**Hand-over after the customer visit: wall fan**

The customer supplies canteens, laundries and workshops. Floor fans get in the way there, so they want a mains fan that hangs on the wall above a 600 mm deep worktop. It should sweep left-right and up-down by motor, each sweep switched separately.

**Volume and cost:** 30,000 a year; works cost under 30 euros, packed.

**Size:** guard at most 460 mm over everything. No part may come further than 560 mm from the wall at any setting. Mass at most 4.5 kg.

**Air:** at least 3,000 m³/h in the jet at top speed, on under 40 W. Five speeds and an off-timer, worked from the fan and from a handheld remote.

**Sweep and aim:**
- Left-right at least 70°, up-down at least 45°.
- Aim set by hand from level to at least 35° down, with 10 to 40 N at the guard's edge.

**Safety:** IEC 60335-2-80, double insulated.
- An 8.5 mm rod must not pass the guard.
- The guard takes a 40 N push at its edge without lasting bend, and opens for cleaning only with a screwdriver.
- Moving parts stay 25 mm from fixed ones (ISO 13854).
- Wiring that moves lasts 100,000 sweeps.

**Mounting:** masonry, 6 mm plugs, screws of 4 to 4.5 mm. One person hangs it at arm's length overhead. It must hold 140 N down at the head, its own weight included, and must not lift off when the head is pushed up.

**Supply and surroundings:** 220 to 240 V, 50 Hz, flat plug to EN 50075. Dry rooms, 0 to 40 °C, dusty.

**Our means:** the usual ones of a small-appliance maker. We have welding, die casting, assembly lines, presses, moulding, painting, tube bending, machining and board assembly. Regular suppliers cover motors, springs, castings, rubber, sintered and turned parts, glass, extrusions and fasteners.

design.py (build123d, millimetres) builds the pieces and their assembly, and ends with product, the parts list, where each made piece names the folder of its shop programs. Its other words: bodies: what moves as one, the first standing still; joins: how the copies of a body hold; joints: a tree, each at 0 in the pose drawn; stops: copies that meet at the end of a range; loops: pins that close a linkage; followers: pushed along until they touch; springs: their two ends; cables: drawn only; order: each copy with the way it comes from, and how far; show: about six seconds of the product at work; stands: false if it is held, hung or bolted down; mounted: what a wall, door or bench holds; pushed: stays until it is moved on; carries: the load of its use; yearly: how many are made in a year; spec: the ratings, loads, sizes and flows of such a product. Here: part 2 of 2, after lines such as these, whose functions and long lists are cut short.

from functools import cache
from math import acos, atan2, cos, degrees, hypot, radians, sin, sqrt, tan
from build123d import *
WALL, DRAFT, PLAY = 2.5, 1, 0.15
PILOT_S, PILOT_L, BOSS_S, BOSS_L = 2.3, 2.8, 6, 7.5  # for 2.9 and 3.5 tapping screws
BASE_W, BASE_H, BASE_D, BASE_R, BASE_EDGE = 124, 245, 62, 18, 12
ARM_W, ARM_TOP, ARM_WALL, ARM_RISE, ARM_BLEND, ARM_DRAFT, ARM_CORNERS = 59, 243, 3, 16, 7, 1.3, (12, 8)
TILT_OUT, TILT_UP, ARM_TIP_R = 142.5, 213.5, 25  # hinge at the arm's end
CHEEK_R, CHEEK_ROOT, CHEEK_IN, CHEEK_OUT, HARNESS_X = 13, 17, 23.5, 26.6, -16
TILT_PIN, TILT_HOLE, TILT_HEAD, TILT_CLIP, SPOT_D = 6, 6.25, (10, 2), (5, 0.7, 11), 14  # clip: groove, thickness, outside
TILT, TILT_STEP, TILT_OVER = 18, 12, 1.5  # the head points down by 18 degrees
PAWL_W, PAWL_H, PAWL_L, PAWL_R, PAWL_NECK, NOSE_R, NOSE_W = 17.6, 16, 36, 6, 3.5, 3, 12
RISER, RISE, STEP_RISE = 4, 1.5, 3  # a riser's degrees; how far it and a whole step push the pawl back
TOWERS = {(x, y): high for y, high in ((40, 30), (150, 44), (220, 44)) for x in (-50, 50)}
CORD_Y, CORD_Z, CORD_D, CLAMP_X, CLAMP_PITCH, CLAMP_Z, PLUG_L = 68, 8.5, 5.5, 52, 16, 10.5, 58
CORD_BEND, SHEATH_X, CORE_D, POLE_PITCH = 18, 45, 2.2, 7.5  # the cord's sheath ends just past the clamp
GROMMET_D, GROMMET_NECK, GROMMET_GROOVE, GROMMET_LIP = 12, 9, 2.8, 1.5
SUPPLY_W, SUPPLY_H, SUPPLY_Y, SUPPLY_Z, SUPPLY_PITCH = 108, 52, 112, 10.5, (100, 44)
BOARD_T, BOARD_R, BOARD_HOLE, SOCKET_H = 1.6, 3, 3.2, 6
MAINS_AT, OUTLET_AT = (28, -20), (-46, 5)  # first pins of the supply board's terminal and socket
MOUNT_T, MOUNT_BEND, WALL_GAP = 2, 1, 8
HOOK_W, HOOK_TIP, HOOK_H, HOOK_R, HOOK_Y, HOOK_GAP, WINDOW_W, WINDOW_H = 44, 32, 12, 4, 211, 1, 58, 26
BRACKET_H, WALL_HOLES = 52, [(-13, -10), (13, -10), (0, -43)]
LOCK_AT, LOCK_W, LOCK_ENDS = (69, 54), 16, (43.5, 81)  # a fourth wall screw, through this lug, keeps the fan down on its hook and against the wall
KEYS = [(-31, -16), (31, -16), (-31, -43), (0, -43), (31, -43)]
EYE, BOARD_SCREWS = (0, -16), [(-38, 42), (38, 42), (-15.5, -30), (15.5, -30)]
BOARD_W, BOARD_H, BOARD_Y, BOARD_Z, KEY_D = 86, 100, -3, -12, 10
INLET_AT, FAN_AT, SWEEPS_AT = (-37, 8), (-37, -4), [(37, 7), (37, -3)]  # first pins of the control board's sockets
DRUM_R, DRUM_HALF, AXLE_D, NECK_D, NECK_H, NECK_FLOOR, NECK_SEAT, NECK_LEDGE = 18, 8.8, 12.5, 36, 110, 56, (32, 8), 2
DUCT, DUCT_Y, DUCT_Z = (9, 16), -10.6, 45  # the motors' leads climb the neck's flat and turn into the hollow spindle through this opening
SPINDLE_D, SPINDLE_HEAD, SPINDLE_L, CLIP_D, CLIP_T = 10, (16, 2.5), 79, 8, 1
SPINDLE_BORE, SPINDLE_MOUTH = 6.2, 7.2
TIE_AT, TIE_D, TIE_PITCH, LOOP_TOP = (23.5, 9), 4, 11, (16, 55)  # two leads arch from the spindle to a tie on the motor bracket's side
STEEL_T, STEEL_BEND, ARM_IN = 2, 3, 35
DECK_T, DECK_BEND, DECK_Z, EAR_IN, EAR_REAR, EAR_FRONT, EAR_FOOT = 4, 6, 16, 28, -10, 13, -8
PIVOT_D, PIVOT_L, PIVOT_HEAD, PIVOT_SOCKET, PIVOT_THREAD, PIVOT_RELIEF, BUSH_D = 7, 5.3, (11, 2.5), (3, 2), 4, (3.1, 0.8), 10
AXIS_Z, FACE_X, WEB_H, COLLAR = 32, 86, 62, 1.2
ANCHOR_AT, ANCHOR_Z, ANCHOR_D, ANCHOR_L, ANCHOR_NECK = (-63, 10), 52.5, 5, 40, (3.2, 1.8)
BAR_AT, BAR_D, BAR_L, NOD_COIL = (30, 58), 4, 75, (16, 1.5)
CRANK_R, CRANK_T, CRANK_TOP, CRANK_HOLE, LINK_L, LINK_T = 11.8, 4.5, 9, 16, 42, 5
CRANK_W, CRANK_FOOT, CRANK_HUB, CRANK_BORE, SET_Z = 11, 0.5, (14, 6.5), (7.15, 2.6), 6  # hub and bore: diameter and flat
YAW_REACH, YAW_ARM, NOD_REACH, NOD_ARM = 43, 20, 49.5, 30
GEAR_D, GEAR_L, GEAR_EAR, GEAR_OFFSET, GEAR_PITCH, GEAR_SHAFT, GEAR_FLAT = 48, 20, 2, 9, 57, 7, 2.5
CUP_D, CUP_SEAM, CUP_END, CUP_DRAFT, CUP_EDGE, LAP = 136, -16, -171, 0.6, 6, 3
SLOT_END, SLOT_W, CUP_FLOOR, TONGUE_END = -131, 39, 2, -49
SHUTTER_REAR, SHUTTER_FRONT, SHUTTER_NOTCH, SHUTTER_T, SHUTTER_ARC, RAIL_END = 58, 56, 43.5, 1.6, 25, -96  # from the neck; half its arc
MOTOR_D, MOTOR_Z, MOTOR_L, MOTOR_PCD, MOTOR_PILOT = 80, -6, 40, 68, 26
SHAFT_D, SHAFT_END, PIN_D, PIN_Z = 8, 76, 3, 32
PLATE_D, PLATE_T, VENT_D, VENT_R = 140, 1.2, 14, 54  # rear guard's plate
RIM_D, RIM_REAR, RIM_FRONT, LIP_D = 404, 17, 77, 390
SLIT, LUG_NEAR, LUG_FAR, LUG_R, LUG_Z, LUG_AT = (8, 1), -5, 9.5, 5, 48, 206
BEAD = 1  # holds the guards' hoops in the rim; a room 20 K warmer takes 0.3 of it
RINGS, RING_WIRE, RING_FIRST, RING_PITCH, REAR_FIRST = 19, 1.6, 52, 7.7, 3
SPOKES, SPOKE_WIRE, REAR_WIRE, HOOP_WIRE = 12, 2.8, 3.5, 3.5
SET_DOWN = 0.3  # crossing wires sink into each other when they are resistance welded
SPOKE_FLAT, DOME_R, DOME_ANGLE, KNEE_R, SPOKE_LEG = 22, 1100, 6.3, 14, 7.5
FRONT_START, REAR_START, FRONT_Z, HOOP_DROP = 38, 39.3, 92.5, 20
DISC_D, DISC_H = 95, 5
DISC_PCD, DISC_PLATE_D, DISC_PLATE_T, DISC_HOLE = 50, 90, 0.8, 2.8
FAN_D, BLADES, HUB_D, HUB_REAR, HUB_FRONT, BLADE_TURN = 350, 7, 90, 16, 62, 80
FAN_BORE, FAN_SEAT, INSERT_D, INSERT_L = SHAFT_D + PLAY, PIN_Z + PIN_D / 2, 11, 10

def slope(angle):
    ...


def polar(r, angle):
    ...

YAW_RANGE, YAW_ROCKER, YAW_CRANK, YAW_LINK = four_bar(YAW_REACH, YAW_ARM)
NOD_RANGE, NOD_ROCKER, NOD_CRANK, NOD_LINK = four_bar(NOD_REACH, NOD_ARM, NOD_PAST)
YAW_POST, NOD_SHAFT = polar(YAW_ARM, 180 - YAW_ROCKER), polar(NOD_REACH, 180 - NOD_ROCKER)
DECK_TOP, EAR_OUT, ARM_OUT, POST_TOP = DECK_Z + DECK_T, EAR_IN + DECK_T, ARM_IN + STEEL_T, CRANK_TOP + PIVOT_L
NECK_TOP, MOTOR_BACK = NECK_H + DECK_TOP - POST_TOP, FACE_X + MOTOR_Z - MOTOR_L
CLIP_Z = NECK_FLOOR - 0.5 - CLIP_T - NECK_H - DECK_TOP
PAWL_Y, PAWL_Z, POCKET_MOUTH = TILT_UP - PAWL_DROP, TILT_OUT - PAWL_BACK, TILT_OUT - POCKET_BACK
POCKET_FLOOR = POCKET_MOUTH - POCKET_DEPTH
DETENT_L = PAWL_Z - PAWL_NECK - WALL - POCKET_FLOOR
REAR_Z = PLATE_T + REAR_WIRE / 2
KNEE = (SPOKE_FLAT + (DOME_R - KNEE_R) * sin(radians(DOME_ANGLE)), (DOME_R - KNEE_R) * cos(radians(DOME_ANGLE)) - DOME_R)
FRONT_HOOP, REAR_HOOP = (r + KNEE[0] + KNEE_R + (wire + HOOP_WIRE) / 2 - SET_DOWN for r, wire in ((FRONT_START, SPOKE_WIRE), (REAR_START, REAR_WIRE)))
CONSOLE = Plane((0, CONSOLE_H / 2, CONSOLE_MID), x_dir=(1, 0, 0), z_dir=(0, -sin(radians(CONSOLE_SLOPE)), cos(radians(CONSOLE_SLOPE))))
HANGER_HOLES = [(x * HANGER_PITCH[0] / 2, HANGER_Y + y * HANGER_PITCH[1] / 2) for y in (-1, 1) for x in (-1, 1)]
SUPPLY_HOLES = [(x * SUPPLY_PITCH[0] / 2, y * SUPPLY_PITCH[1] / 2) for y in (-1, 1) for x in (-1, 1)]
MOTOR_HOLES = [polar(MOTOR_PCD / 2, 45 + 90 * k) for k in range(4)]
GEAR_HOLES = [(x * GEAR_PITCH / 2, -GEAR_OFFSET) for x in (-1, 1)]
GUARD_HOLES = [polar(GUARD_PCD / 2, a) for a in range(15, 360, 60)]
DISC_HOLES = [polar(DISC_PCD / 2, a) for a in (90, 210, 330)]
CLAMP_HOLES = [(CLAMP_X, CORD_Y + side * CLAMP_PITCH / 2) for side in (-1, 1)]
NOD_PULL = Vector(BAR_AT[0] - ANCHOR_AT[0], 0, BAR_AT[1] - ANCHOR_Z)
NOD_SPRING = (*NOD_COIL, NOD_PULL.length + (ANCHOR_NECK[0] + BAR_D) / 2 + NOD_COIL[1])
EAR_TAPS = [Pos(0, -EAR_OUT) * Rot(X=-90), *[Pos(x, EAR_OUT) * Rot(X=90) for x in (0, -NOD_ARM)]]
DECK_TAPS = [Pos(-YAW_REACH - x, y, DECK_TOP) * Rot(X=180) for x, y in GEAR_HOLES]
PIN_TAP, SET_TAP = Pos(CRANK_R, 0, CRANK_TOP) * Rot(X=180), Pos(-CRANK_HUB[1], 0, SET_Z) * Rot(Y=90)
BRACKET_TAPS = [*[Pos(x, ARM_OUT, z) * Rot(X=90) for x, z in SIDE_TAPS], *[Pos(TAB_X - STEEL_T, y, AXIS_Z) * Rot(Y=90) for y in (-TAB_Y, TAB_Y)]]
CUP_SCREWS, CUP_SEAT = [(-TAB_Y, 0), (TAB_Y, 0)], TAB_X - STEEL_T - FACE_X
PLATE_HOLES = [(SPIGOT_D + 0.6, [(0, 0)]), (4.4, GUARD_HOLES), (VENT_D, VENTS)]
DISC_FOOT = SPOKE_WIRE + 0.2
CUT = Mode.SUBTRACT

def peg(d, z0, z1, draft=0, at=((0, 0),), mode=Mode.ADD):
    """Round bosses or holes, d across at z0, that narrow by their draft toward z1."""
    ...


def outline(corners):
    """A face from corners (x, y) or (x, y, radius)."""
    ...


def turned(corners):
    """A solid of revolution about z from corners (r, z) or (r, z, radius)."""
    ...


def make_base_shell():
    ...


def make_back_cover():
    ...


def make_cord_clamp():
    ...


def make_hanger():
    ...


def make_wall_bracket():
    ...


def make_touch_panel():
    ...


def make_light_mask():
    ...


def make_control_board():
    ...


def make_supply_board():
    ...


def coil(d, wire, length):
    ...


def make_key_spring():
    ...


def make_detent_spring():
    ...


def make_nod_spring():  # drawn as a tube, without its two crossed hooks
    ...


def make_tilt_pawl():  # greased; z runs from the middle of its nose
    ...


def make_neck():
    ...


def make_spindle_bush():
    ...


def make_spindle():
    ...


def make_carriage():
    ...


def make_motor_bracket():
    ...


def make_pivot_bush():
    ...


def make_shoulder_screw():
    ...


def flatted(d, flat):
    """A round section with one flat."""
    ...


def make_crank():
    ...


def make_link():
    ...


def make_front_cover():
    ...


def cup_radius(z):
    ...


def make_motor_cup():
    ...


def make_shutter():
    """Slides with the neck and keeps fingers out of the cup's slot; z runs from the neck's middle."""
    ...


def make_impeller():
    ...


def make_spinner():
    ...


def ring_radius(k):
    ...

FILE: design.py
def ring_drop(x, wire):
    """How far a ring that lies on a spoke, x from the spoke's inner end, stands above the spoke's flat."""
    lift = (wire + RING_WIRE) / 2 - SET_DOWN
    if x > KNEE[0] + (KNEE_R + lift) * sin(radians(DOME_ANGLE)):
        return KNEE[1] + sqrt((KNEE_R + lift) ** 2 - (x - KNEE[0]) ** 2)
    return sqrt((DOME_R + lift) ** 2 - max(x - SPOKE_FLAT, 0) ** 2) - DOME_R


def wire_circle(r, wire):
    with BuildPart() as circle:
        Torus(r, wire / 2)
    return circle.part

@cache
def make_ring(k):
    return wire_circle(ring_radius(k), RING_WIRE)


def make_front_hoop():
    return wire_circle(FRONT_HOOP, HOOP_WIRE)


def make_rear_hoop():
    return wire_circle(REAR_HOOP, HOOP_WIRE)


def make_spoke(wire=SPOKE_WIRE):
    with BuildPart() as spoke:
        with BuildLine():
            flat = Line((0, 0), (SPOKE_FLAT, 0))
            dome = JernArc(flat @ 1, (1, 0), DOME_R, -DOME_ANGLE)
            knee = JernArc(dome @ 1, dome % 1, KNEE_R, DOME_ANGLE - 90)
            Line(knee @ 1, knee @ 1 - Vector(0, SPOKE_LEG))
        with BuildSketch(-Plane.YZ):
            Circle(wire / 2)
        sweep()
    return spoke.part


def make_rear_spoke():
    return make_spoke(REAR_WIRE)


def make_guard_plate():
    with BuildPart() as plate:
        peg(PLATE_D, 0, PLATE_T)
        for d, at in PLATE_HOLES:
            peg(d, 0, PLATE_T, 0, at, CUT)
    return plate.part


def make_disc_plate():
    with BuildPart() as plate:
        peg(DISC_PLATE_D, 0, DISC_PLATE_T)
        peg(DISC_HOLE, 0, DISC_PLATE_T, 0, DISC_HOLES, CUT)
    return plate.part


def make_centre_disc():
    r, top = DISC_D / 2, DISC_FOOT + DISC_H
    with BuildPart() as disc:
        add(turned([(0, top), (r - 0.2, top, 1.2), (r, DISC_FOOT), (r - 1.8, DISC_FOOT), (r - 2, top - 2), (0, top - 2)]))
        peg(5, top - 2, 0, 0.5, DISC_HOLES)  # for 2.2 tapping screws
        peg(1.8, 0, top - 1.5, 0, DISC_HOLES, CUT)
    return disc.part


def rim_slit():  # wide enough for the screw to draw a rim 1 mm too large tight on a rear hoop 1 mm too small
    rear, front = SLIT[0] / 2, SLIT[1] / 2
    return Solid.extrude(Plane.XZ.offset(RIM_D / 2 - 15) * outline([(-rear, RIM_REAR - 1), (rear, RIM_REAR - 1), (front, RIM_FRONT + 1), (-front, RIM_FRONT + 1)]), (0, -30, 0))


def make_rim():
    r, lip, wire = RIM_D / 2, RIM_FRONT - WALL, HOOP_WIRE / 2 + 0.03
    (a, front), (b, rear) = (FRONT_HOOP + wire, FRONT_Z - HOOP_DROP), (REAR_HOOP + wire, REAR_Z + HOOP_DROP)
    with BuildPart() as rim:
        add(turned([(r, RIM_REAR), (r - 1, RIM_FRONT, 1.5), (LIP_D / 2, RIM_FRONT, 0.5), (LIP_D / 2, lip), (a - 0.03, lip),
                    (a, front - 1.6), (a - BEAD, front - 1.6), (a - BEAD, front - 2), (a + 1.1, front - 6),  # bead behind the front hoop
                    (b - 0.1, rear + 5), (b - BEAD, rear + 2.3), (b - BEAD, rear + 1.6), (b - 0.03, rear + 1),  # beads on both sides of the rear hoop
                    (b, rear - 1.6), (b - BEAD, rear - 1.6), (b - BEAD, rear - 2.4), (b + 0.2, RIM_REAR)]))
        with BuildSketch(Plane.YZ.offset(LUG_NEAR)):
            add(outline([(-r + 1, RIM_REAR), (-r + 1.5, LUG_Z + LUG_R + 1), (-LUG_AT - LUG_R, LUG_Z + LUG_R - 1, 3),
                         (-LUG_AT - LUG_R, LUG_Z - LUG_R + 1, 3), (-r - 0.3, LUG_Z - LUG_R - 1), (-r - 0.05, RIM_REAR)]))
        extrude(amount=LUG_FAR - LUG_NEAR)
        add([rim_slit(), lug_hole()], mode=CUT)
    return rim.part


def lug_hole():
    return Pos(0, -LUG_AT, LUG_Z) * Rot(Y=90) * turned([(0, LUG_NEAR - 1), (1.6, LUG_NEAR - 1), (1.6, 0), (PILOT_S / 2, 0), (PILOT_S / 2, LUG_FAR + 1), (0, LUG_FAR + 1)])


# Bought parts

def make_fan_motor():
    back = MOTOR_Z - MOTOR_L
    with BuildPart() as motor:
        peg(MOTOR_D, back, MOTOR_Z)
        fillet(motor.edges().filter_by(GeomType.CIRCLE), 3)
        peg(MOTOR_PILOT, back - 3, MOTOR_Z + 3.5)
        peg(SHAFT_D + 0.06, back + 2, MOTOR_Z + 3.5, mode=CUT)
        peg(4, MOTOR_Z, MOTOR_Z - 8, 0, MOTOR_HOLES, CUT)
        peg(4, back, back + 8, 0, MOTOR_HOLES, CUT)
        peg(MOTOR_PILOT + 0.4, back + 12, MOTOR_Z - 12, mode=CUT)
    return motor.part


def make_fan_shaft():
    back = MOTOR_Z - MOTOR_L
    with BuildPart() as shaft:
        peg(SHAFT_D, back + 3, SHAFT_END)  # M8 left hand at its end
        peg(MOTOR_PILOT, back + 12.05, MOTOR_Z - 12.05)
        with Locations((0, 0, PIN_Z)):
            Cylinder(PIN_D / 2 - 0.01, SHAFT_D, rotation=(0, 90, 0), mode=CUT)
    return shaft.part

def make_sweep_motor():
    with BuildPart() as motor:
        peg(GEAR_D, 0, -GEAR_L, at=[(0, -GEAR_OFFSET)])
        with BuildSketch(), Locations((0, -GEAR_OFFSET)):
            SlotCenterToCenter(GEAR_PITCH + 1, 9)
        extrude(amount=-GEAR_EAR)
        peg(3.6, 0, -GEAR_EAR, 0, GEAR_HOLES, CUT)
        peg(GEAR_SHAFT + 0.06, 0, -10, mode=CUT)
        peg(12.4, -2, -5.1, mode=CUT)
    return motor.part


def make_sweep_shaft():
    with BuildPart() as shaft:
        peg(GEAR_SHAFT, -9.5, 0.5)
        peg(12, -2.05, -5.05)
        extrude(Plane.XY.offset(0.5) * flatted(GEAR_SHAFT, GEAR_FLAT), CRANK_TOP - 1.5)
    return shaft.part


def pan_screw(d, length, head, high, point=0.8, flange=0):
    with BuildPart() as screw:
        add(turned([(0, -length), (d / 2 * (1 - point), -length), (d / 2, d * point - length), (d / 2, 0), (head / 2, 0), (head / 2, high, high / 2), (0, high)]))
        if flange:
            peg(flange, 0, 0.7)
        with BuildSketch(Plane.XY.offset(high)), PolarLocations(0, 2, 0, 180):
            Rectangle(head / 2, d / 5)
        extrude(amount=-high / 2, mode=CUT)
    return screw.part


def make_tilt_pin():
    """Clevis pin with a groove for DIN 6799 5."""
    groove = -2 * CHEEK_OUT - 0.5
    with BuildPart() as pin:
        peg(TILT_HEAD[0], 0, TILT_HEAD[1])
        peg(TILT_PIN, 0, groove - 3.3)
        chamfer(pin.edges().sort_by(Axis.Z)[0], 1)
        add(Pos(0, 0, groove - TILT_CLIP[1] - 0.05) * coil(TILT_PIN + 2, (TILT_PIN + 2 - TILT_CLIP[0]) / 2, TILT_CLIP[1] + 0.05), mode=CUT)
    return pin.part


def make_spring_anchor():
    """Grooved pin with a neck for the spring's hook, DIN 1469; z runs from that neck."""
    (d, wide), top = ANCHOR_NECK, ANCHOR_NECK[1] + 0.7
    with BuildPart() as anchor:
        peg(ANCHOR_D + 0.04, top, top - ANCHOR_L)  # its grooves are left out
        add(Pos(0, 0, -wide / 2) * coil(2 * ANCHOR_D, ANCHOR_D - d / 2, wide), mode=CUT)
    return anchor.part

def make_clip(d=CLIP_D, t=CLIP_T, outside=16):
    with BuildPart() as clip:
        add(coil(outside, (outside - d) / 2, t))
        extrude(outline([(x * d, y * d) for x, y in ((0, -0.41), (0.37, -0.41), (1.2, -0.62), (1.2, 0.62), (0.37, 0.41), (0, 0.41))]), t, mode=CUT)
    return clip.part


def make_insert():
    with BuildPart() as insert:
        peg(INSERT_D, 0, -INSERT_L)  # its knurl is left out
        peg(SHAFT_D, 0, -INSERT_L, mode=CUT)  # M8 left hand
    return insert.part


def make_grommet():
    bore, neck, lip, groove = CORD_D / 2, GROMMET_NECK / 2, GROMMET_D / 2, GROMMET_GROOVE / 2
    half = [(neck, groove), (lip, groove), (lip, groove + GROMMET_LIP, 0.8), (bore, groove + GROMMET_LIP)]
    return turned([*half, *[(r, -z, *radius) for r, z, *radius in half[::-1]]])


def make_plug():
    """Flat two-pin plug to EN 50075."""
    with BuildPart() as plug:
        peg(4, 0, 19, at=[(0, -9), (0, 9)])
        extrude(Plane.XY.offset(19) * outline([(0, -17.7), (6.8, -11), (6.8, 11), (0, 17.7), (-6.8, 11), (-6.8, -11)]), 24)
        peg(12, 43, PLUG_L, 8)
    return plug.part


def rod(d, length, draft=0):
    with BuildPart() as part:
        peg(d, 0, length, draft)
    return part.part


# Frames of the assembly

FACING = Location(Plane((0, 0, 0), x_dir=(0, 1, 0), z_dir=(1, 0, 0)))
FLIP = Rot(Y=180)
BASE = FACING
PANEL = BASE * Location(CONSOLE)
SUPPLY = BASE * Pos(0, SUPPLY_Y, SUPPLY_Z)
BRACKET = BASE * Pos(0, HOOK_Y, -WALL_GAP)
NECK = Pos(TILT_OUT, 0, TILT_UP) * Rot(Y=TILT)
CARRIAGE = NECK * Pos(0, 0, NECK_H)
HEAD = CARRIAGE * Pos(FACE_X, 0, AXIS_Z) * FACING
ROTOR = HEAD * Rot(Z=BLADE_TURN)
FRONT, REAR = HEAD * Pos(0, 0, FRONT_Z), HEAD * Pos(0, 0, REAR_Z) * FLIP
DISC = FRONT * Pos(0, 0, -SPOKE_WIRE / 2)
YAW = CARRIAGE * Pos(0, 0, DECK_TOP) * FLIP
NOD = CARRIAGE * Pos(0, ARM_OUT, 0) * Rot(X=90) * Rot(Z=180 - NOD_ROCKER)
GEARS = [YAW * Pos(YAW_REACH, 0), NOD * Pos(NOD_REACH, 0) * Rot(Z=NOD_ROCKER - 180)]
CRANKS = [YAW * Pos(YAW_REACH, 0) * Rot(Z=YAW_CRANK), NOD * Pos(NOD_REACH, 0) * Rot(Z=NOD_CRANK)]
LINKS = [crank * Pos(CRANK_R, 0, CRANK_TOP + PLAY) * Rot(Z=turn) for crank, turn in zip(CRANKS, (YAW_LINK - YAW_CRANK, NOD_LINK - NOD_CRANK))]
SIDES = [Rot(X=90), Rot(X=-90)]  # z out to the left and to the right
SHUTTER = HEAD * Pos(0, WALL - cup_radius(-FACE_X), -FACE_X) * Rot(X=CUP_DRAFT)
BALANCE = CARRIAGE * Location(Plane((*ANCHOR_AT, ANCHOR_Z), (0, 1, 0), NOD_PULL)) * Pos(0, 0, -(ANCHOR_NECK[0] + NOD_COIL[1]) / 2)
PLUG = Pos(1, BASE_W / 2 + 28, 0)


def rings(k):
    """Ring k of the front guard and of the rear guard, where they have one."""
    guards = [(FRONT, FRONT_START, SPOKE_WIRE)] * (k < RINGS) + [(REAR, REAR_START, REAR_WIRE)] * (k >= REAR_FIRST)
    return [guard * Pos(0, 0, ring_drop(ring_radius(k) - start, wire)) * make_ring(k) for guard, start, wire in guards]


if __name__ == "__main__":
    small, medium, large = pan_screw(2.2, 6.5, 4.2, 1.8), pan_screw(2.9, 9.5, 5.5, 2.4), pan_screw(3.5, 13, 6.6, 2.9)
    m3, m4 = pan_screw(3, 5, 5.6, 2.4, 0.15), pan_screw(4, 8, 8, 3.1, 0.15)
    flanged, wall_screw = pan_screw(3.5, 9.5, 7, 2.6, flange=9.5), pan_screw(4.2, 38, 8, 3.5)
    spoke, crank, link, bush, shoulder, key = make_spoke(), make_crank(), make_link(), make_pivot_bush(), make_shoulder_screw(), make_key_spring()
    gear, gear_shaft, rear_spoke, foot = make_sweep_motor(), make_sweep_shaft(), make_rear_spoke(), rod(12, -WALL_GAP, 8)
    assembly = Compound(children=[
        BASE * make_base_shell(),  # Base shell-1
        BASE * make_back_cover(),  # Back cover-1
        *[BASE * Pos(*at, high - WALL) * FLIP * large for at, high in TOWERS.items()],  # Cover screw
        BASE * Pos(0, 0, -MOUNT_T) * make_hanger(),  # Hanger-1
        *[BASE * Pos(x, y, -MOUNT_T) * FLIP * large for x, y in HANGER_HOLES],  # Cover screw
        *[BASE * Pos(x, 20, 0) * foot for x in (-45, 45)],  # Foot
        BRACKET * make_wall_bracket(),  # Wall bracket-1
        *[BRACKET * Pos(x, y, MOUNT_T) * wall_screw for x, y in WALL_HOLES],  # Wall screw
        BASE * Pos(*LOCK_AT, WALL - WALL_GAP) * wall_screw,  # Wall screw-4
        PANEL * make_touch_panel(),  # Touch panel-1
        PANEL * make_light_mask(),  # Light mask-1
        PANEL * Pos(0, 0, BOARD_Z - BOARD_T) * make_control_board(),  # Control board-1
        *[PANEL * Pos(x, y, BOARD_Z) * key for x, y in KEYS],  # Key spring
        *[PANEL * Pos(x, y, BOARD_Z - BOARD_T) * FLIP * medium for x, y in BOARD_SCREWS],  # Screw
        SUPPLY * make_supply_board(),  # Supply board-1
        *[SUPPLY * Pos(x, y, BOARD_T) * medium for x, y in SUPPLY_HOLES],  # Screw
        BASE * Pos(CLAMP_X, CORD_Y, CLAMP_Z) * make_cord_clamp(),  # Cord clamp-1
        *[BASE * Pos(x, y, CLAMP_Z + 3.5) * medium for x, y in CLAMP_HOLES],  # Screw
        BASE * Pos((BASE_W - WALL) / 2 - CORD_Z * slope(DRAFT), CORD_Y, CORD_Z) * Rot(Y=90) * make_grommet(),  # Grommet-1
        PLUG * make_plug(),  # Plug-1
        BASE * Pos(0, PAWL_Y, POCKET_FLOOR) * make_detent_spring(),  # Detent spring-1
        BASE * Pos(0, PAWL_Y, PAWL_Z) * make_tilt_pawl(),  # Tilt pawl-1
        NECK * make_neck(),  # Neck-1
        NECK * SIDES[0] * Pos(0, 0, CHEEK_OUT) * make_tilt_pin(),  # Tilt pin-1
        NECK * SIDES[1] * Pos(0, 0, CHEEK_OUT + 0.55) * Rot(Z=180) * make_clip(*TILT_CLIP),  # Tilt clip-1
        NECK * Pos(0, 0, NECK_TOP) * make_spindle_bush(),  # Spindle bush-1
        CARRIAGE * make_carriage(),  # Carriage-1
        CARRIAGE * Pos(0, 0, DECK_TOP) * make_spindle(),  # Spindle-1
        CARRIAGE * Pos(0, 0, DECK_TOP + CLIP_Z) * Rot(Z=90) * make_clip(),  # Clip-1
        *[place * gear for place in GEARS],  # Sweep motor
        *[place * gear_shaft for place in CRANKS],  # Sweep shaft
        *[place * Pos(x, y, -GEAR_EAR) * FLIP * m3 for place in GEARS for x, y in GEAR_HOLES],  # M3 screw
        *[place * crank for place in CRANKS],  # Crank
        *[place * SET_TAP * FLIP * rod(3, -4) for place in CRANKS],  # Set screw
        *[place * link for place in LINKS],  # Link
        NECK * Pos(*YAW_POST, NECK_TOP + PIVOT_L) * flanged,  # Link screw-1
        CARRIAGE * make_motor_bracket(),  # Motor bracket-1
        CARRIAGE * Pos(*ANCHOR_AT, ANCHOR_Z) * make_spring_anchor(),  # Spring anchor-1
        CARRIAGE * Pos(BAR_AT[0], BAR_L / 2, BAR_AT[1]) * SIDES[0] * rod(BAR_D + 0.04, BAR_L),  # Spring bar-1
        BALANCE * make_nod_spring(),  # Nod spring-1
        *[CARRIAGE * side * Pos(0, 0, ARM_IN) * bush for side in SIDES],  # Pivot bush
        *[CARRIAGE * side * Pos(0, 0, EAR_OUT) * shoulder for side in SIDES],  # Shoulder screw
        CARRIAGE * Pos(-NOD_ARM, EAR_IN, 0) * SIDES[0] * shoulder,  # Shoulder screw-3
        *[place * Pos(CRANK_R, 0, CRANK_TOP) * shoulder for place in CRANKS],  # Shoulder screw
        HEAD * make_fan_motor(),  # Fan motor-1
        ROTOR * make_fan_shaft(),  # Fan shaft-1
        *[HEAD * Pos(x, y, MOTOR_Z - MOTOR_L - STEEL_T) * FLIP * m4 for x, y in MOTOR_HOLES],  # Motor screw
        HEAD * make_front_cover(),  # Front cover-1
        *[HEAD * Pos(x, y, MOTOR_Z + WALL) * m4 for x, y in MOTOR_HOLES],  # Motor screw
        SHUTTER * make_shutter(),  # Shutter-1
        HEAD * make_motor_cup(),  # Motor cup-1
        *[HEAD * Pos(x, y, CUP_SEAT - CUP_FLOOR) * FLIP * m3 for x, y in CUP_SCREWS],  # M3 screw
        HEAD * make_guard_plate(),  # Guard plate-1
        *[HEAD * Pos(x, y, PLATE_T) * large for x, y in GUARD_HOLES],  # Guard screw
        ROTOR * Pos(-8, 0, PIN_Z) * Rot(Y=90) * rod(PIN_D, 16),  # Drive pin-1
        ROTOR * make_impeller(),  # Impeller-1
        ROTOR * Pos(0, 0, HUB_FRONT) * make_spinner(),  # Spinner-1
        ROTOR * Pos(0, 0, HUB_FRONT) * FLIP * make_insert(),  # Spinner insert-1
        *[FRONT * Rot(Z=360 * k / SPOKES) * Pos(FRONT_START, 0) * Rot(X=90) * spoke for k in range(SPOKES)],  # Spoke
        *[REAR * Rot(Z=360 * k / SPOKES) * Pos(REAR_START, 0) * Rot(X=90) * rear_spoke for k in range(SPOKES)],  # Rear spoke
        FRONT * Pos(0, 0, -HOOP_DROP) * make_front_hoop(),  # Front hoop-1
        REAR * Pos(0, 0, -HOOP_DROP) * make_rear_hoop(),  # Rear hoop-1
        *rings(0),  # Ring A
        *rings(1),  # Ring B
        *rings(2),  # Ring C
        *rings(3),  # Ring D
        *rings(4),  # Ring E
        *rings(5),  # Ring F
        *rings(6),  # Ring G
        *rings(7),  # Ring H
        *rings(8),  # Ring I
        *rings(9),  # Ring J
        *rings(10),  # Ring K
        *rings(11),  # Ring L
        *rings(12),  # Ring M
        *rings(13),  # Ring N
        *rings(14),  # Ring O
        *rings(15),  # Ring P
        *rings(16),  # Ring Q
        *rings(17),  # Ring R
        *rings(18),  # Ring S
        *rings(19),  # Ring T
        DISC * Pos(0, 0, -DISC_PLATE_T) * make_disc_plate(),  # Disc plate-1
        DISC * make_centre_disc(),  # Centre disc-1
        *[DISC * Pos(x, y, -DISC_PLATE_T) * FLIP * small for x, y in DISC_HOLES],  # Disc screw
        HEAD * make_rim(),  # Rim-1
        HEAD * Pos(LUG_NEAR, -LUG_AT, LUG_Z) * Rot(Y=-90) * pan_screw(2.9, 13, 5.5, 2.4),  # Rim screw-1
    ])


def point(place, *at):
    return tuple((place * Pos(*at or (0, 0, 0))).position)


def way(place, *toward):
    return tuple(Vector(point(place, *toward or (0, 0, 1))) - place.position)


def copies(name, first, last=None):
    return [f"{name}-{n}" for n in range(first, (last or first) + 1)]


def made(name, material, finish, **more):
    return {name: {"folder": name.lower().replace(" ", "_"), "material": material, "finish": finish, **more}}


def tapped(d, pitch, places, z0, z1, male=False):
    return [{"male": male, "d": d, "pitch": pitch, "from": point(place, 0, 0, z0), "to": point(place, 0, 0, z1)} for place in places]


def hinge(name, on, moves, place, **more):
    return {"name": name, "type": "hinge", "on": on, "moves": moves, "at": point(place), "axis": way(place), **more}


def put(names, place, toward, travel):
    return {"put": names if isinstance(names, list) else [names], "from": way(place, *toward), "travel": travel}


def lead(d, *stations):
    """A cable through stations (body, frame, point, direction)."""
    return {"d": d, "finish": "black rubber", "through": [[body, point(place, *at), way(place, *toward)] for body, place, at, toward in stations]}


def harness(d, socket, shift, angle, *end):
    """A motor's lead: from its socket along the arm's roof, up the neck's flat and through the spindle, where the yaw twists it."""
    x, bore = HARNESS_X - shift, polar((SPINDLE_BORE - d) / 2 - 0.1, angle)
    return lead(d, ("base", PANEL, (*socket, BOARD_Z - BOARD_T - SOCKET_H), NZ), ("base", BASE, (x, SUPPLY_Y, 42), Y), ("base", BASE, (x, TILT_UP + 15, POCKET_MOUTH), Z),
                ("neck", NECK, (shift, DUCT_Y, DUCT_Z - DUCT[1]), (0, 0.3, 1)), ("neck", CARRIAGE, (*bore, DECK_TOP - SPINDLE_L), Z), ("carriage", CARRIAGE, (*bore, DECK_TOP + SPINDLE_HEAD[1]), Z), *end)


def nod_loop(d, side):
    """The free arch of a lead that goes to the head, and its place under the tie."""
    x, z = TIE_AT
    return ("head", CARRIAGE, (LOOP_TOP[0] + side, side - ARM_IN / 2, LOOP_TOP[1]), (3, -4, 0)), ("head", CARRIAGE, (x + side * d / 2, d / 2 + 0.1 - ARM_IN, z), NZ)


X, Y, Z, NX, NY, NZ = (1, 0, 0), (0, 1, 0), (0, 0, 1), (-1, 0, 0), (0, -1, 0), (0, 0, -1)
BLACK, COATED, HERE = "#343434 plastic", "#262626 paint", [Location()]
RING_NAMES = [f"Ring {chr(ord('A') + k)}" for k in range(RINGS + 1)]
FRONT_SPOKES, FRONT_RINGS = copies("Spoke", 1, SPOKES), [f"{name}-1" for name in RING_NAMES[:RINGS]]
REAR_SPOKES, REAR_RINGS = copies("Rear spoke", 1, SPOKES), [*[f"{name}-2" for name in RING_NAMES[REAR_FIRST:RINGS]], f"{RING_NAMES[RINGS]}-1"]
FAN_MOTOR = "brushless DC fan motor 24 V 30 W 1220 rpm with driver and PWM input"
SWEEP_MOTOR = "DC gear motor 24 V 1.5 W 2 rpm 1 Nm with self-locking worm and 4 Nm slip clutch"

product = {
    "name": "Wall fan",
    "yearly": 30000,
    "pieces": {
        **made("Base shell", "ABS V0", BLACK), **made("Back cover", "ABS V0", BLACK), **made("Cord clamp", "PA6 V0", "white plastic"),
        **made("Hanger", "steel S355MC", "zinc steel"), **made("Wall bracket", "steel S355MC", "zinc steel"),
        **made("Touch panel", "acrylic", "black tinted clear"), **made("Light mask", "ABS V0", "#101010 plastic"),
        **made("Control board", "FR4", "#101010 plastic"), **made("Supply board", "FR4", "green plastic"),
        **made("Key spring", "spring steel", "steel"), **made("Detent spring", "spring steel", "steel"), **made("Nod spring", "spring steel", "steel"),
        **made("Neck", "PA6-GF30", BLACK), **made("Tilt pawl", "acetal (POM)", "white plastic"),
        **made("Spindle bush", "acetal (POM)", "white plastic"), **made("Pivot bush", "acetal (POM)", "white plastic"),
        **made("Spindle", "cold-heading steel C10C", "zinc steel"),
        **made("Shoulder screw", "bolt steel 23MnB4", "zinc steel", threads=tapped(4, 0.7, HERE, -PIVOT_RELIEF[1], -PIVOT_THREAD, True)),
        **made("Carriage", "structural steel S355", "zinc steel", threads=tapped(4, 0.7, EAR_TAPS, 0, DECK_T) + tapped(3, 0.5, DECK_TAPS, 0, DECK_T)),

        **made("Motor bracket", "structural steel S355", "zinc steel", threads=tapped(3, 0.5, BRACKET_TAPS, 0, STEEL_T + COLLAR)),
        **made("Crank", "sintered steel", "blackened steel", threads=tapped(4, 0.7, [PIN_TAP], 0, CRANK_T) + tapped(3, 0.5, [SET_TAP], 0, CRANK_HUB[1] - CRANK_BORE[1])),
        **made("Link", "acetal (POM)", "white plastic"),
        **made("Front cover", "ABS V0", BLACK), **made("Motor cup", "ABS V0", BLACK), **made("Shutter", "PP", BLACK),
        **made("Impeller", "SAN", "clear"), **made("Spinner", "ABS", BLACK), **made("Centre disc", "ABS", BLACK), **made("Rim", "ABS", BLACK),
        **made("Guard plate", "steel DC01", COATED), **made("Disc plate", "steel DC01", COATED),
        **made("Rear spoke", "structural steel S355", COATED),
        **{name: piece for wire in ["Spoke", "Front hoop", "Rear hoop", *RING_NAMES] for name, piece in made(wire, "mild steel S235", COATED).items()},
        "Fan motor": {"bought": FAN_MOTOR, "finish": "zinc steel", "material": "steel", "grams": 560,
                      "threads": [thread for z in (MOTOR_Z, MOTOR_Z - MOTOR_L + 8) for thread in tapped(4, 0.7, [Pos(*at) for at in MOTOR_HOLES], z, z - 8)]},
        # The thread on the fan's shaft and in the spinner's insert is left-handed
        "Fan shaft": {"bought": FAN_MOTOR, "finish": "steel", "material": "steel", "grams": 140, "threads": tapped(SHAFT_D, 1.25, HERE, HUB_FRONT - 3, SHAFT_END, True)},
        "Sweep motor": {"bought": SWEEP_MOTOR, "finish": "zinc steel", "material": "steel", "grams": 105},
        "Sweep shaft": {"bought": SWEEP_MOTOR, "finish": "steel", "material": "steel", "grams": 8},

        "Plug": {"bought": "moulded plug EN 50075 250 V 2.5 A on 1.8 m of two-core cord", "finish": BLACK, "material": "PVC", "grams": 20},
        "Link screw": {"bought": "flange-head tapping screw DIN 968 ST3.5x9.5", "finish": "zinc steel", "material": "steel", "grams": 1.3, "threads": tapped(3.5, -1.3, HERE, 0, -9.5, True)},
        "Spinner insert": {"bought": "knurled brass insert M8 x 10, left hand", "finish": "brass", "material": "brass", "grams": 4, "threads": tapped(SHAFT_D, 1.25, HERE, 0, -INSERT_L)},
        "Cover screw": {"bought": "TAPPING 3.5x13"}, "Screw": {"bought": "TAPPING 2.9x9.5", "finish": "blackened steel"}, "Disc screw": {"bought": "TAPPING 2.2x6.5"},
        "Rim screw": {"bought": "TAPPING 2.9x13", "finish": "blackened steel"}, "Guard screw": {"bought": "TAPPING 3.5x13", "finish": "blackened steel"},
        "Wall screw": {"bought": "TAPPING 4.2x38"},  # in 6 mm wall plugs, which are left out
        # These and the shoulder screws are locked by a polyamide patch on the thread
        "Motor screw": {"bought": "ISO7045 M4x8"}, "M3 screw": {"bought": "ISO7045 M3x5"}, "Set screw": {"bought": "ISO4026 M3x4"},
        "Tilt pin": {"bought": "grooved clevis pin 6 x 57", "finish": "blackened steel", "material": "steel", "grams": 14},
        "Drive pin": {"bought": "spring pin ISO 8752 3x16", "finish": "blackened steel", "material": "spring steel", "grams": 0.6},  # drawn solid
        "Spring bar": {"bought": "spring pin ISO 8752 4x75", "finish": "blackened steel", "material": "spring steel", "grams": 4.5},  # drawn solid
        "Spring anchor": {"bought": "grooved pin with neck DIN 1469 5x40", "finish": "zinc steel", "material": "steel", "grams": 6},
        "Grommet": {"bought": "cable grommet for a 5.5 cord and a 9 hole", "finish": "black rubber", "material": "rubber", "grams": 0.5},
        "Tilt clip": {"bought": "DIN6799 5"}, "Clip": {"bought": "DIN6799 8"}, "Foot": {"bought": "FOOT 12x8"},
    },
    "bodies": {
        "base": ["Base shell-1"],
        "pawl": ["Tilt pawl-1"], "shutter": ["Shutter-1"],
        "neck": ["Neck-1", "Spindle bush-1", "Link screw-1"],
        "carriage": ["Carriage-1", "Spindle-1", "Spring anchor-1", "Clip-1", "Sweep motor-1", *copies("M3 screw", 1, 2), *copies("Shoulder screw", 1, 3)],
        "yaw crank": ["Sweep shaft-1", "Crank-1", "Set screw-1", "Shoulder screw-4"], "yaw link": ["Link-1"],
        "head": ["Motor bracket-1", "Spring bar-1", *copies("Pivot bush", 1, 2), "Sweep motor-2", *copies("M3 screw", 3, 6), "Fan motor-1", *copies("Motor screw", 1, 8), "Front cover-1", "Motor cup-1", "Guard plate-1", *copies("Guard screw", 1, 6),
                 *FRONT_SPOKES, *REAR_SPOKES, *FRONT_RINGS, *REAR_RINGS, "Front hoop-1", "Rear hoop-1", "Disc plate-1", "Centre disc-1", *copies("Disc screw", 1, 3), "Rim-1", "Rim screw-1"],
        "nod crank": ["Sweep shaft-2", "Crank-2", "Set screw-2", "Shoulder screw-5"], "nod link": ["Link-2"],
        "rotor": ["Fan shaft-1", "Drive pin-1", "Impeller-1", "Spinner-1", "Spinner insert-1"],
    },
    "joins": [
        # The guards are resistance welded at every crossing; the butt weld that closes each ring and hoop is left out
        *[[wire, spoke, "weld"] for wire in ["Disc plate-1", "Front hoop-1", *FRONT_RINGS] for spoke in FRONT_SPOKES],
        *[[wire, spoke, "weld"] for wire in ["Guard plate-1", "Rear hoop-1", *REAR_RINGS] for spoke in REAR_SPOKES],
        ["Spindle-1", "Carriage-1", "weld"],  # a ring projection under the head, drawn flat
        ["Front hoop-1", "Rim-1", "snap"], ["Rim-1", "Rear hoop-1", "snap"],  # the rim screw then clamps the rear hoop in its groove
        ["Spring anchor-1", "Carriage-1", "press"], ["Spring bar-1", "Motor bracket-1", "press"], ["Drive pin-1", "Fan shaft-1", "press"], ["Spinner-1", "Spinner insert-1", "overmould"],
        ["Light mask-1", "Base shell-1", "glue"], ["Touch panel-1", "Light mask-1", "glue"], *[[foot, "Back cover-1", "glue"] for foot in copies("Foot", 1, 2)],
        *[[spring, "Control board-1", "solder"] for spring in copies("Key spring", 1, 5)],  # by a tail through the board, which is left out
        ["Hanger-1", "Wall bracket-1", "rests"],
    ],
    "joints": [
        hinge("tilt", "base", "neck", NECK * SIDES[1], range=[-TILT_OVER, 2 * TILT_STEP], holds_by=["Tilt pawl-1", "Neck-1"]),
        {"name": "detent", "type": "slide", "on": "base", "moves": "pawl", "at": point(BASE, 0, PAWL_Y, POCKET_MOUTH - PAWL_L / 2), "axis": X, "range": [-2 * STEP_RISE - 0.5, 0.5]},
        hinge("yaw", "neck", "carriage", NECK * Pos(0, 0, NECK_TOP), range=YAW_RANGE),
        hinge("yaw crank", "carriage", "yaw crank", CRANKS[0], holds_by=["Sweep motor-1", "Sweep shaft-1"]),
        hinge("yaw link", "yaw crank", "yaw link", LINKS[0]),
        hinge("nod", "carriage", "head", CARRIAGE * SIDES[1], range=NOD_RANGE),
        hinge("nod crank", "head", "nod crank", CRANKS[1], holds_by=["Sweep motor-2", "Sweep shaft-2"], after={"tilt": 0}),  # the tilt stays set while the head nods
        hinge("nod link", "nod crank", "nod link", LINKS[1]),
        {"name": "shutter", "type": "slide", "on": "head", "moves": "shutter", "at": point(SHUTTER, 0, 0, -SHUTTER_REAR / 2), "axis": way(SHUTTER), "range": [-20, 12]},
        hinge("fan", "head", "rotor", HEAD * Pos(0, 0, MOTOR_Z - MOTOR_L / 2) * FLIP),
    ],
    "stops": [{"joint": "tilt", "at": at, "between": ["Neck-1", "Base shell-1"]} for at in (-TILT_OVER, 2 * TILT_STEP)],
    "loops": [{"between": pair, "at": point(link, LINK_L, 0, LINK_T / 2), "axis": way(link)} for pair, link in zip((["yaw link", "neck"], ["nod link", "carriage"]), LINKS)],
    "followers": [{"joint": "detent", "between": ["Tilt pawl-1", "Neck-1"], "toward": 1}, {"joint": "shutter", "between": ["Shutter-1", "Neck-1"], "pushed": True}],
    "springs": [{"copy": "Detent spring-1", "from": ["base", point(BASE, 0, PAWL_Y, POCKET_FLOOR)], "to": ["pawl", point(BASE, 0, PAWL_Y, POCKET_FLOOR + DETENT_L)]},
                {"copy": "Nod spring-1", "from": ["carriage", point(BALANCE)], "to": ["head", point(BALANCE, 0, 0, NOD_SPRING[2])]}],
    "order": [
        {"group": "carriage", "steps": [
            {"put": ["Carriage-1"]}, put("Spindle-1", NECK, Z, 85), put("Spring anchor-1", NECK, Z, 15),
            put(["Sweep motor-1", "Sweep shaft-1"], YAW, NZ, 20), put(copies("M3 screw", 1, 2), YAW, NZ, 30), put("Crank-1", YAW, Z, 15), put("Set screw-1", CRANKS[0], NX, 8)]},
        {"group": "neck", "steps": [
            {"put": ["Neck-1"]}, put("Spindle bush-1", NECK, Z, 20), put("Link-1", NECK, Z, 15), put("Link screw-1", NECK, Z, 15),
            put("@carriage", NECK, Z, 85), put("Clip-1", NECK, NY, 30), put("Shoulder screw-4", YAW, Z, 15)]},
        {"group": "nod drive", "steps": [{"put": ["Crank-2"]}, put("Link-2", NOD, Z, 10), put("Shoulder screw-5", NOD, Z, 15)]},
        {"group": "head", "steps": [
            {"put": ["Fan motor-1", "Fan shaft-1"]}, put("Motor bracket-1", HEAD, NZ, 10), put(copies("Motor screw", 1, 4), HEAD, NZ, 15),
            put("Spring bar-1", NECK, NY, 80), put("Pivot bush-1", NECK, Y, 8), put("Pivot bush-2", NECK, NY, 8),
            put(["Sweep motor-2", "Sweep shaft-2"], NOD, NZ, 20), put(copies("M3 screw", 3, 4), NOD, NZ, 30), put("@nod drive", NOD, Z, 15), put("Set screw-2", CRANKS[1], NX, 8),
            put("@neck", NECK, NZ, 70), put("Shoulder screw-1", NECK, NY, 15), put("Shoulder screw-2", NECK, Y, 15), put("Shoulder screw-3", NOD, Z, 15), put("Nod spring-1", NECK, Z, 30),
            put("Shutter-1", SHUTTER, NX, 60), put("Front cover-1", HEAD, Z, 130), put(copies("Motor screw", 5, 8), HEAD, Z, 20), put("Drive pin-1", ROTOR, X, 20),
            put("Motor cup-1", HEAD, NZ, 160), put(copies("M3 screw", 5, 6), HEAD, NZ, 50)]},
        {"group": "keys", "steps": [{"put": ["Control board-1"]}, put(copies("Key spring", 1, 5), PANEL, Z, 15), put("Light mask-1", PANEL, Z, 15), put(copies("Screw", 1, 4), PANEL, NZ, 15)]},
        {"group": "back", "steps": [
            {"put": ["Back cover-1"]}, put("Supply board-1", BASE, Z, 30), put(copies("Screw", 5, 8), BASE, Z, 30),
            put("Cord clamp-1", BASE, Z, 30), put(copies("Screw", 9, 10), BASE, Z, 30),
            put("Hanger-1", BASE, NZ, 10), put(copies("Cover screw", 7, 10), BASE, NZ, 15), put(copies("Foot", 1, 2), BASE, NZ, 10)]},
        {"group": "rear guard", "steps": [{"put": ["Guard plate-1"]}, put(REAR_SPOKES, HEAD, Z, 30), put("Rear hoop-1", HEAD, NZ, 30), put(REAR_RINGS, HEAD, NZ, 30)]},
        {"group": "front guard", "steps": [
            {"put": ["Disc plate-1"]}, put(FRONT_SPOKES, HEAD, Z, 30), put("Front hoop-1", HEAD, Z, 30), put(FRONT_RINGS, HEAD, Z, 30),
            put("Centre disc-1", HEAD, Z, 15), put(copies("Disc screw", 1, 3), HEAD, NZ, 15), put("Rim-1", HEAD, Z, 80)]},
        {"group": "spinner", "steps": [{"put": ["Spinner insert-1"]}, put("Spinner-1", HEAD, Z, 15)]},
        {"group": "fan", "steps": [
            {"put": ["Base shell-1"]}, put("Detent spring-1", BASE, Z, 100), put("Tilt pawl-1", BASE, Z, 80),
            put("@head", BASE, (0, sin(radians(ARM_RISE)), cos(radians(ARM_RISE))), 60),  # a fixture presses the neck home against the pawl's spring
            put("Tilt pin-1", NECK, NY, 70), put("Tilt clip-1", NECK, X, 15),
            put("@keys", BASE, Z, 30), put("Touch panel-1", BASE, Z, 15), put("Grommet-1", BASE, NZ, 20), put("@back", BASE, NZ, 50), put(copies("Cover screw", 1, 6), BASE, NZ, 60),
            put("@rear guard", HEAD, Z, 90), put(copies("Guard screw", 1, 6), HEAD, Z, 30), put("Impeller-1", HEAD, Z, 70), put("@spinner", HEAD, Z, 25),
            put("@front guard", HEAD, Z, 70), put("Rim screw-1", HEAD, NX, 20)]},
        {"put": ["Wall bracket-1"]}, put(copies("Wall screw", 1, 3), BASE, Z, 45),
        {"put": ["@fan"], "path": [[0, 0, HOOK_H + 1], [30, 0, 0]]}, put("Wall screw-4", BASE, Z, 70),
        put("Plug-1", BASE, X, 30),
    ],
    "show": [{"light": True, "seconds": 0.5}, {"move": {"fan": 2520, "yaw crank": 360}, "seconds": 3, "steady": True},
             {"move": {"fan": 4320, "nod crank": 360}, "seconds": 2, "steady": True}, {"move": {"tilt": 2 * TILT_STEP}, "seconds": 0.7}, {"move": {"tilt": 0}, "seconds": 0.7}],
    "carries": [{"on": ["Neck-1"], "newtons": 160}],  # four times the fan's weight
    "stands": False,
    "mounted": ["Wall bracket-1", *copies("Wall screw", 1, 4)],
    "cables": [
        # Two-core cord of a double-insulated fan, 1.8 m long and drawn as one loop
        lead(CORD_D, ("base", PLUG, (0, 0, PLUG_L), Z),
             *[("base", PLUG * Pos(k * CORD_D / 2, CORD_BEND, CORD_Y + CORD_BEND) * Rot(X=-90 * k), (0, -CORD_BEND, 0), (0.1, 0, 1)) for k in range(4)],
             *[("base", BASE, (x, CORD_Y, CORD_Z), NX) for x in (BASE_W / 2 + 2, SHEATH_X)]),
        # Its live and neutral cores go on to their poles of the mains terminal
        *[lead(CORE_D, ("base", BASE, (SHEATH_X, CORD_Y + (pole - 0.5) * CORE_D, CORD_Z), NX),
               ("base", SUPPLY, (MAINS_AT[0] + pole * POLE_PITCH, MAINS_AT[1] - 4, BOARD_T + 3.5), Y)) for pole in (0, 1)],
        lead(3, ("base", SUPPLY, (*OUTLET_AT, BOARD_T + SOCKET_H), Z), ("base", PANEL, (*INLET_AT, BOARD_Z - BOARD_T - SOCKET_H), Z)),
        # The three 24 V leads have strands of 0.08 mm. One tie binds them on the spindle's head, one holds two to the motor bracket; the ties are left out
        harness(3, FAN_AT, 2.8, 18, *nod_loop(3, 1), ("head", HEAD, (5 - ARM_IN, -WEB_H / 2 - 2, MOTOR_Z - MOTOR_L - 12), (2, -3, 2)),
                ("head", HEAD, (-10, -WEB_H / 2 - 5, MOTOR_Z - MOTOR_L), (3, 1, 2))),
        harness(2.4, SWEEPS_AT[0], -2.8, 150, ("carriage", GEARS[0], (-GEAR_D / 2, -GEAR_OFFSET + 3, 4 - GEAR_L), X)),
        harness(2.4, SWEEPS_AT[1], 0, 246, *nod_loop(2.4, -1), ("head", HEAD, (0, -44, MOTOR_Z - MOTOR_L - 6), X),
                ("head", HEAD, (ARM_OUT + 7, -32, MOTOR_Z - MOTOR_L - 20), (0, 1, -1)), ("head", GEARS[1] * Pos(0, -GEAR_OFFSET) * Rot(Z=-30), (GEAR_D / 2, 0, -GEAR_L / 2), NX)),
    ],
    "spec": {"size": [None, RIM_D, None], "grams": 3600, "volts": 230, "watts": 39, "rpm": 1220,
             "loads": [{"joint": "tilt", "newton_metres": 16}],  # a hand that forces the head against its stops
             "work": [{"drive": f"{sweep} crank", "by": "motor", "out": sweep, "travel": travel, "newtons": 150, "rated": 1000} for sweep, travel in (("yaw", 72), ("nod", 46))]},
}
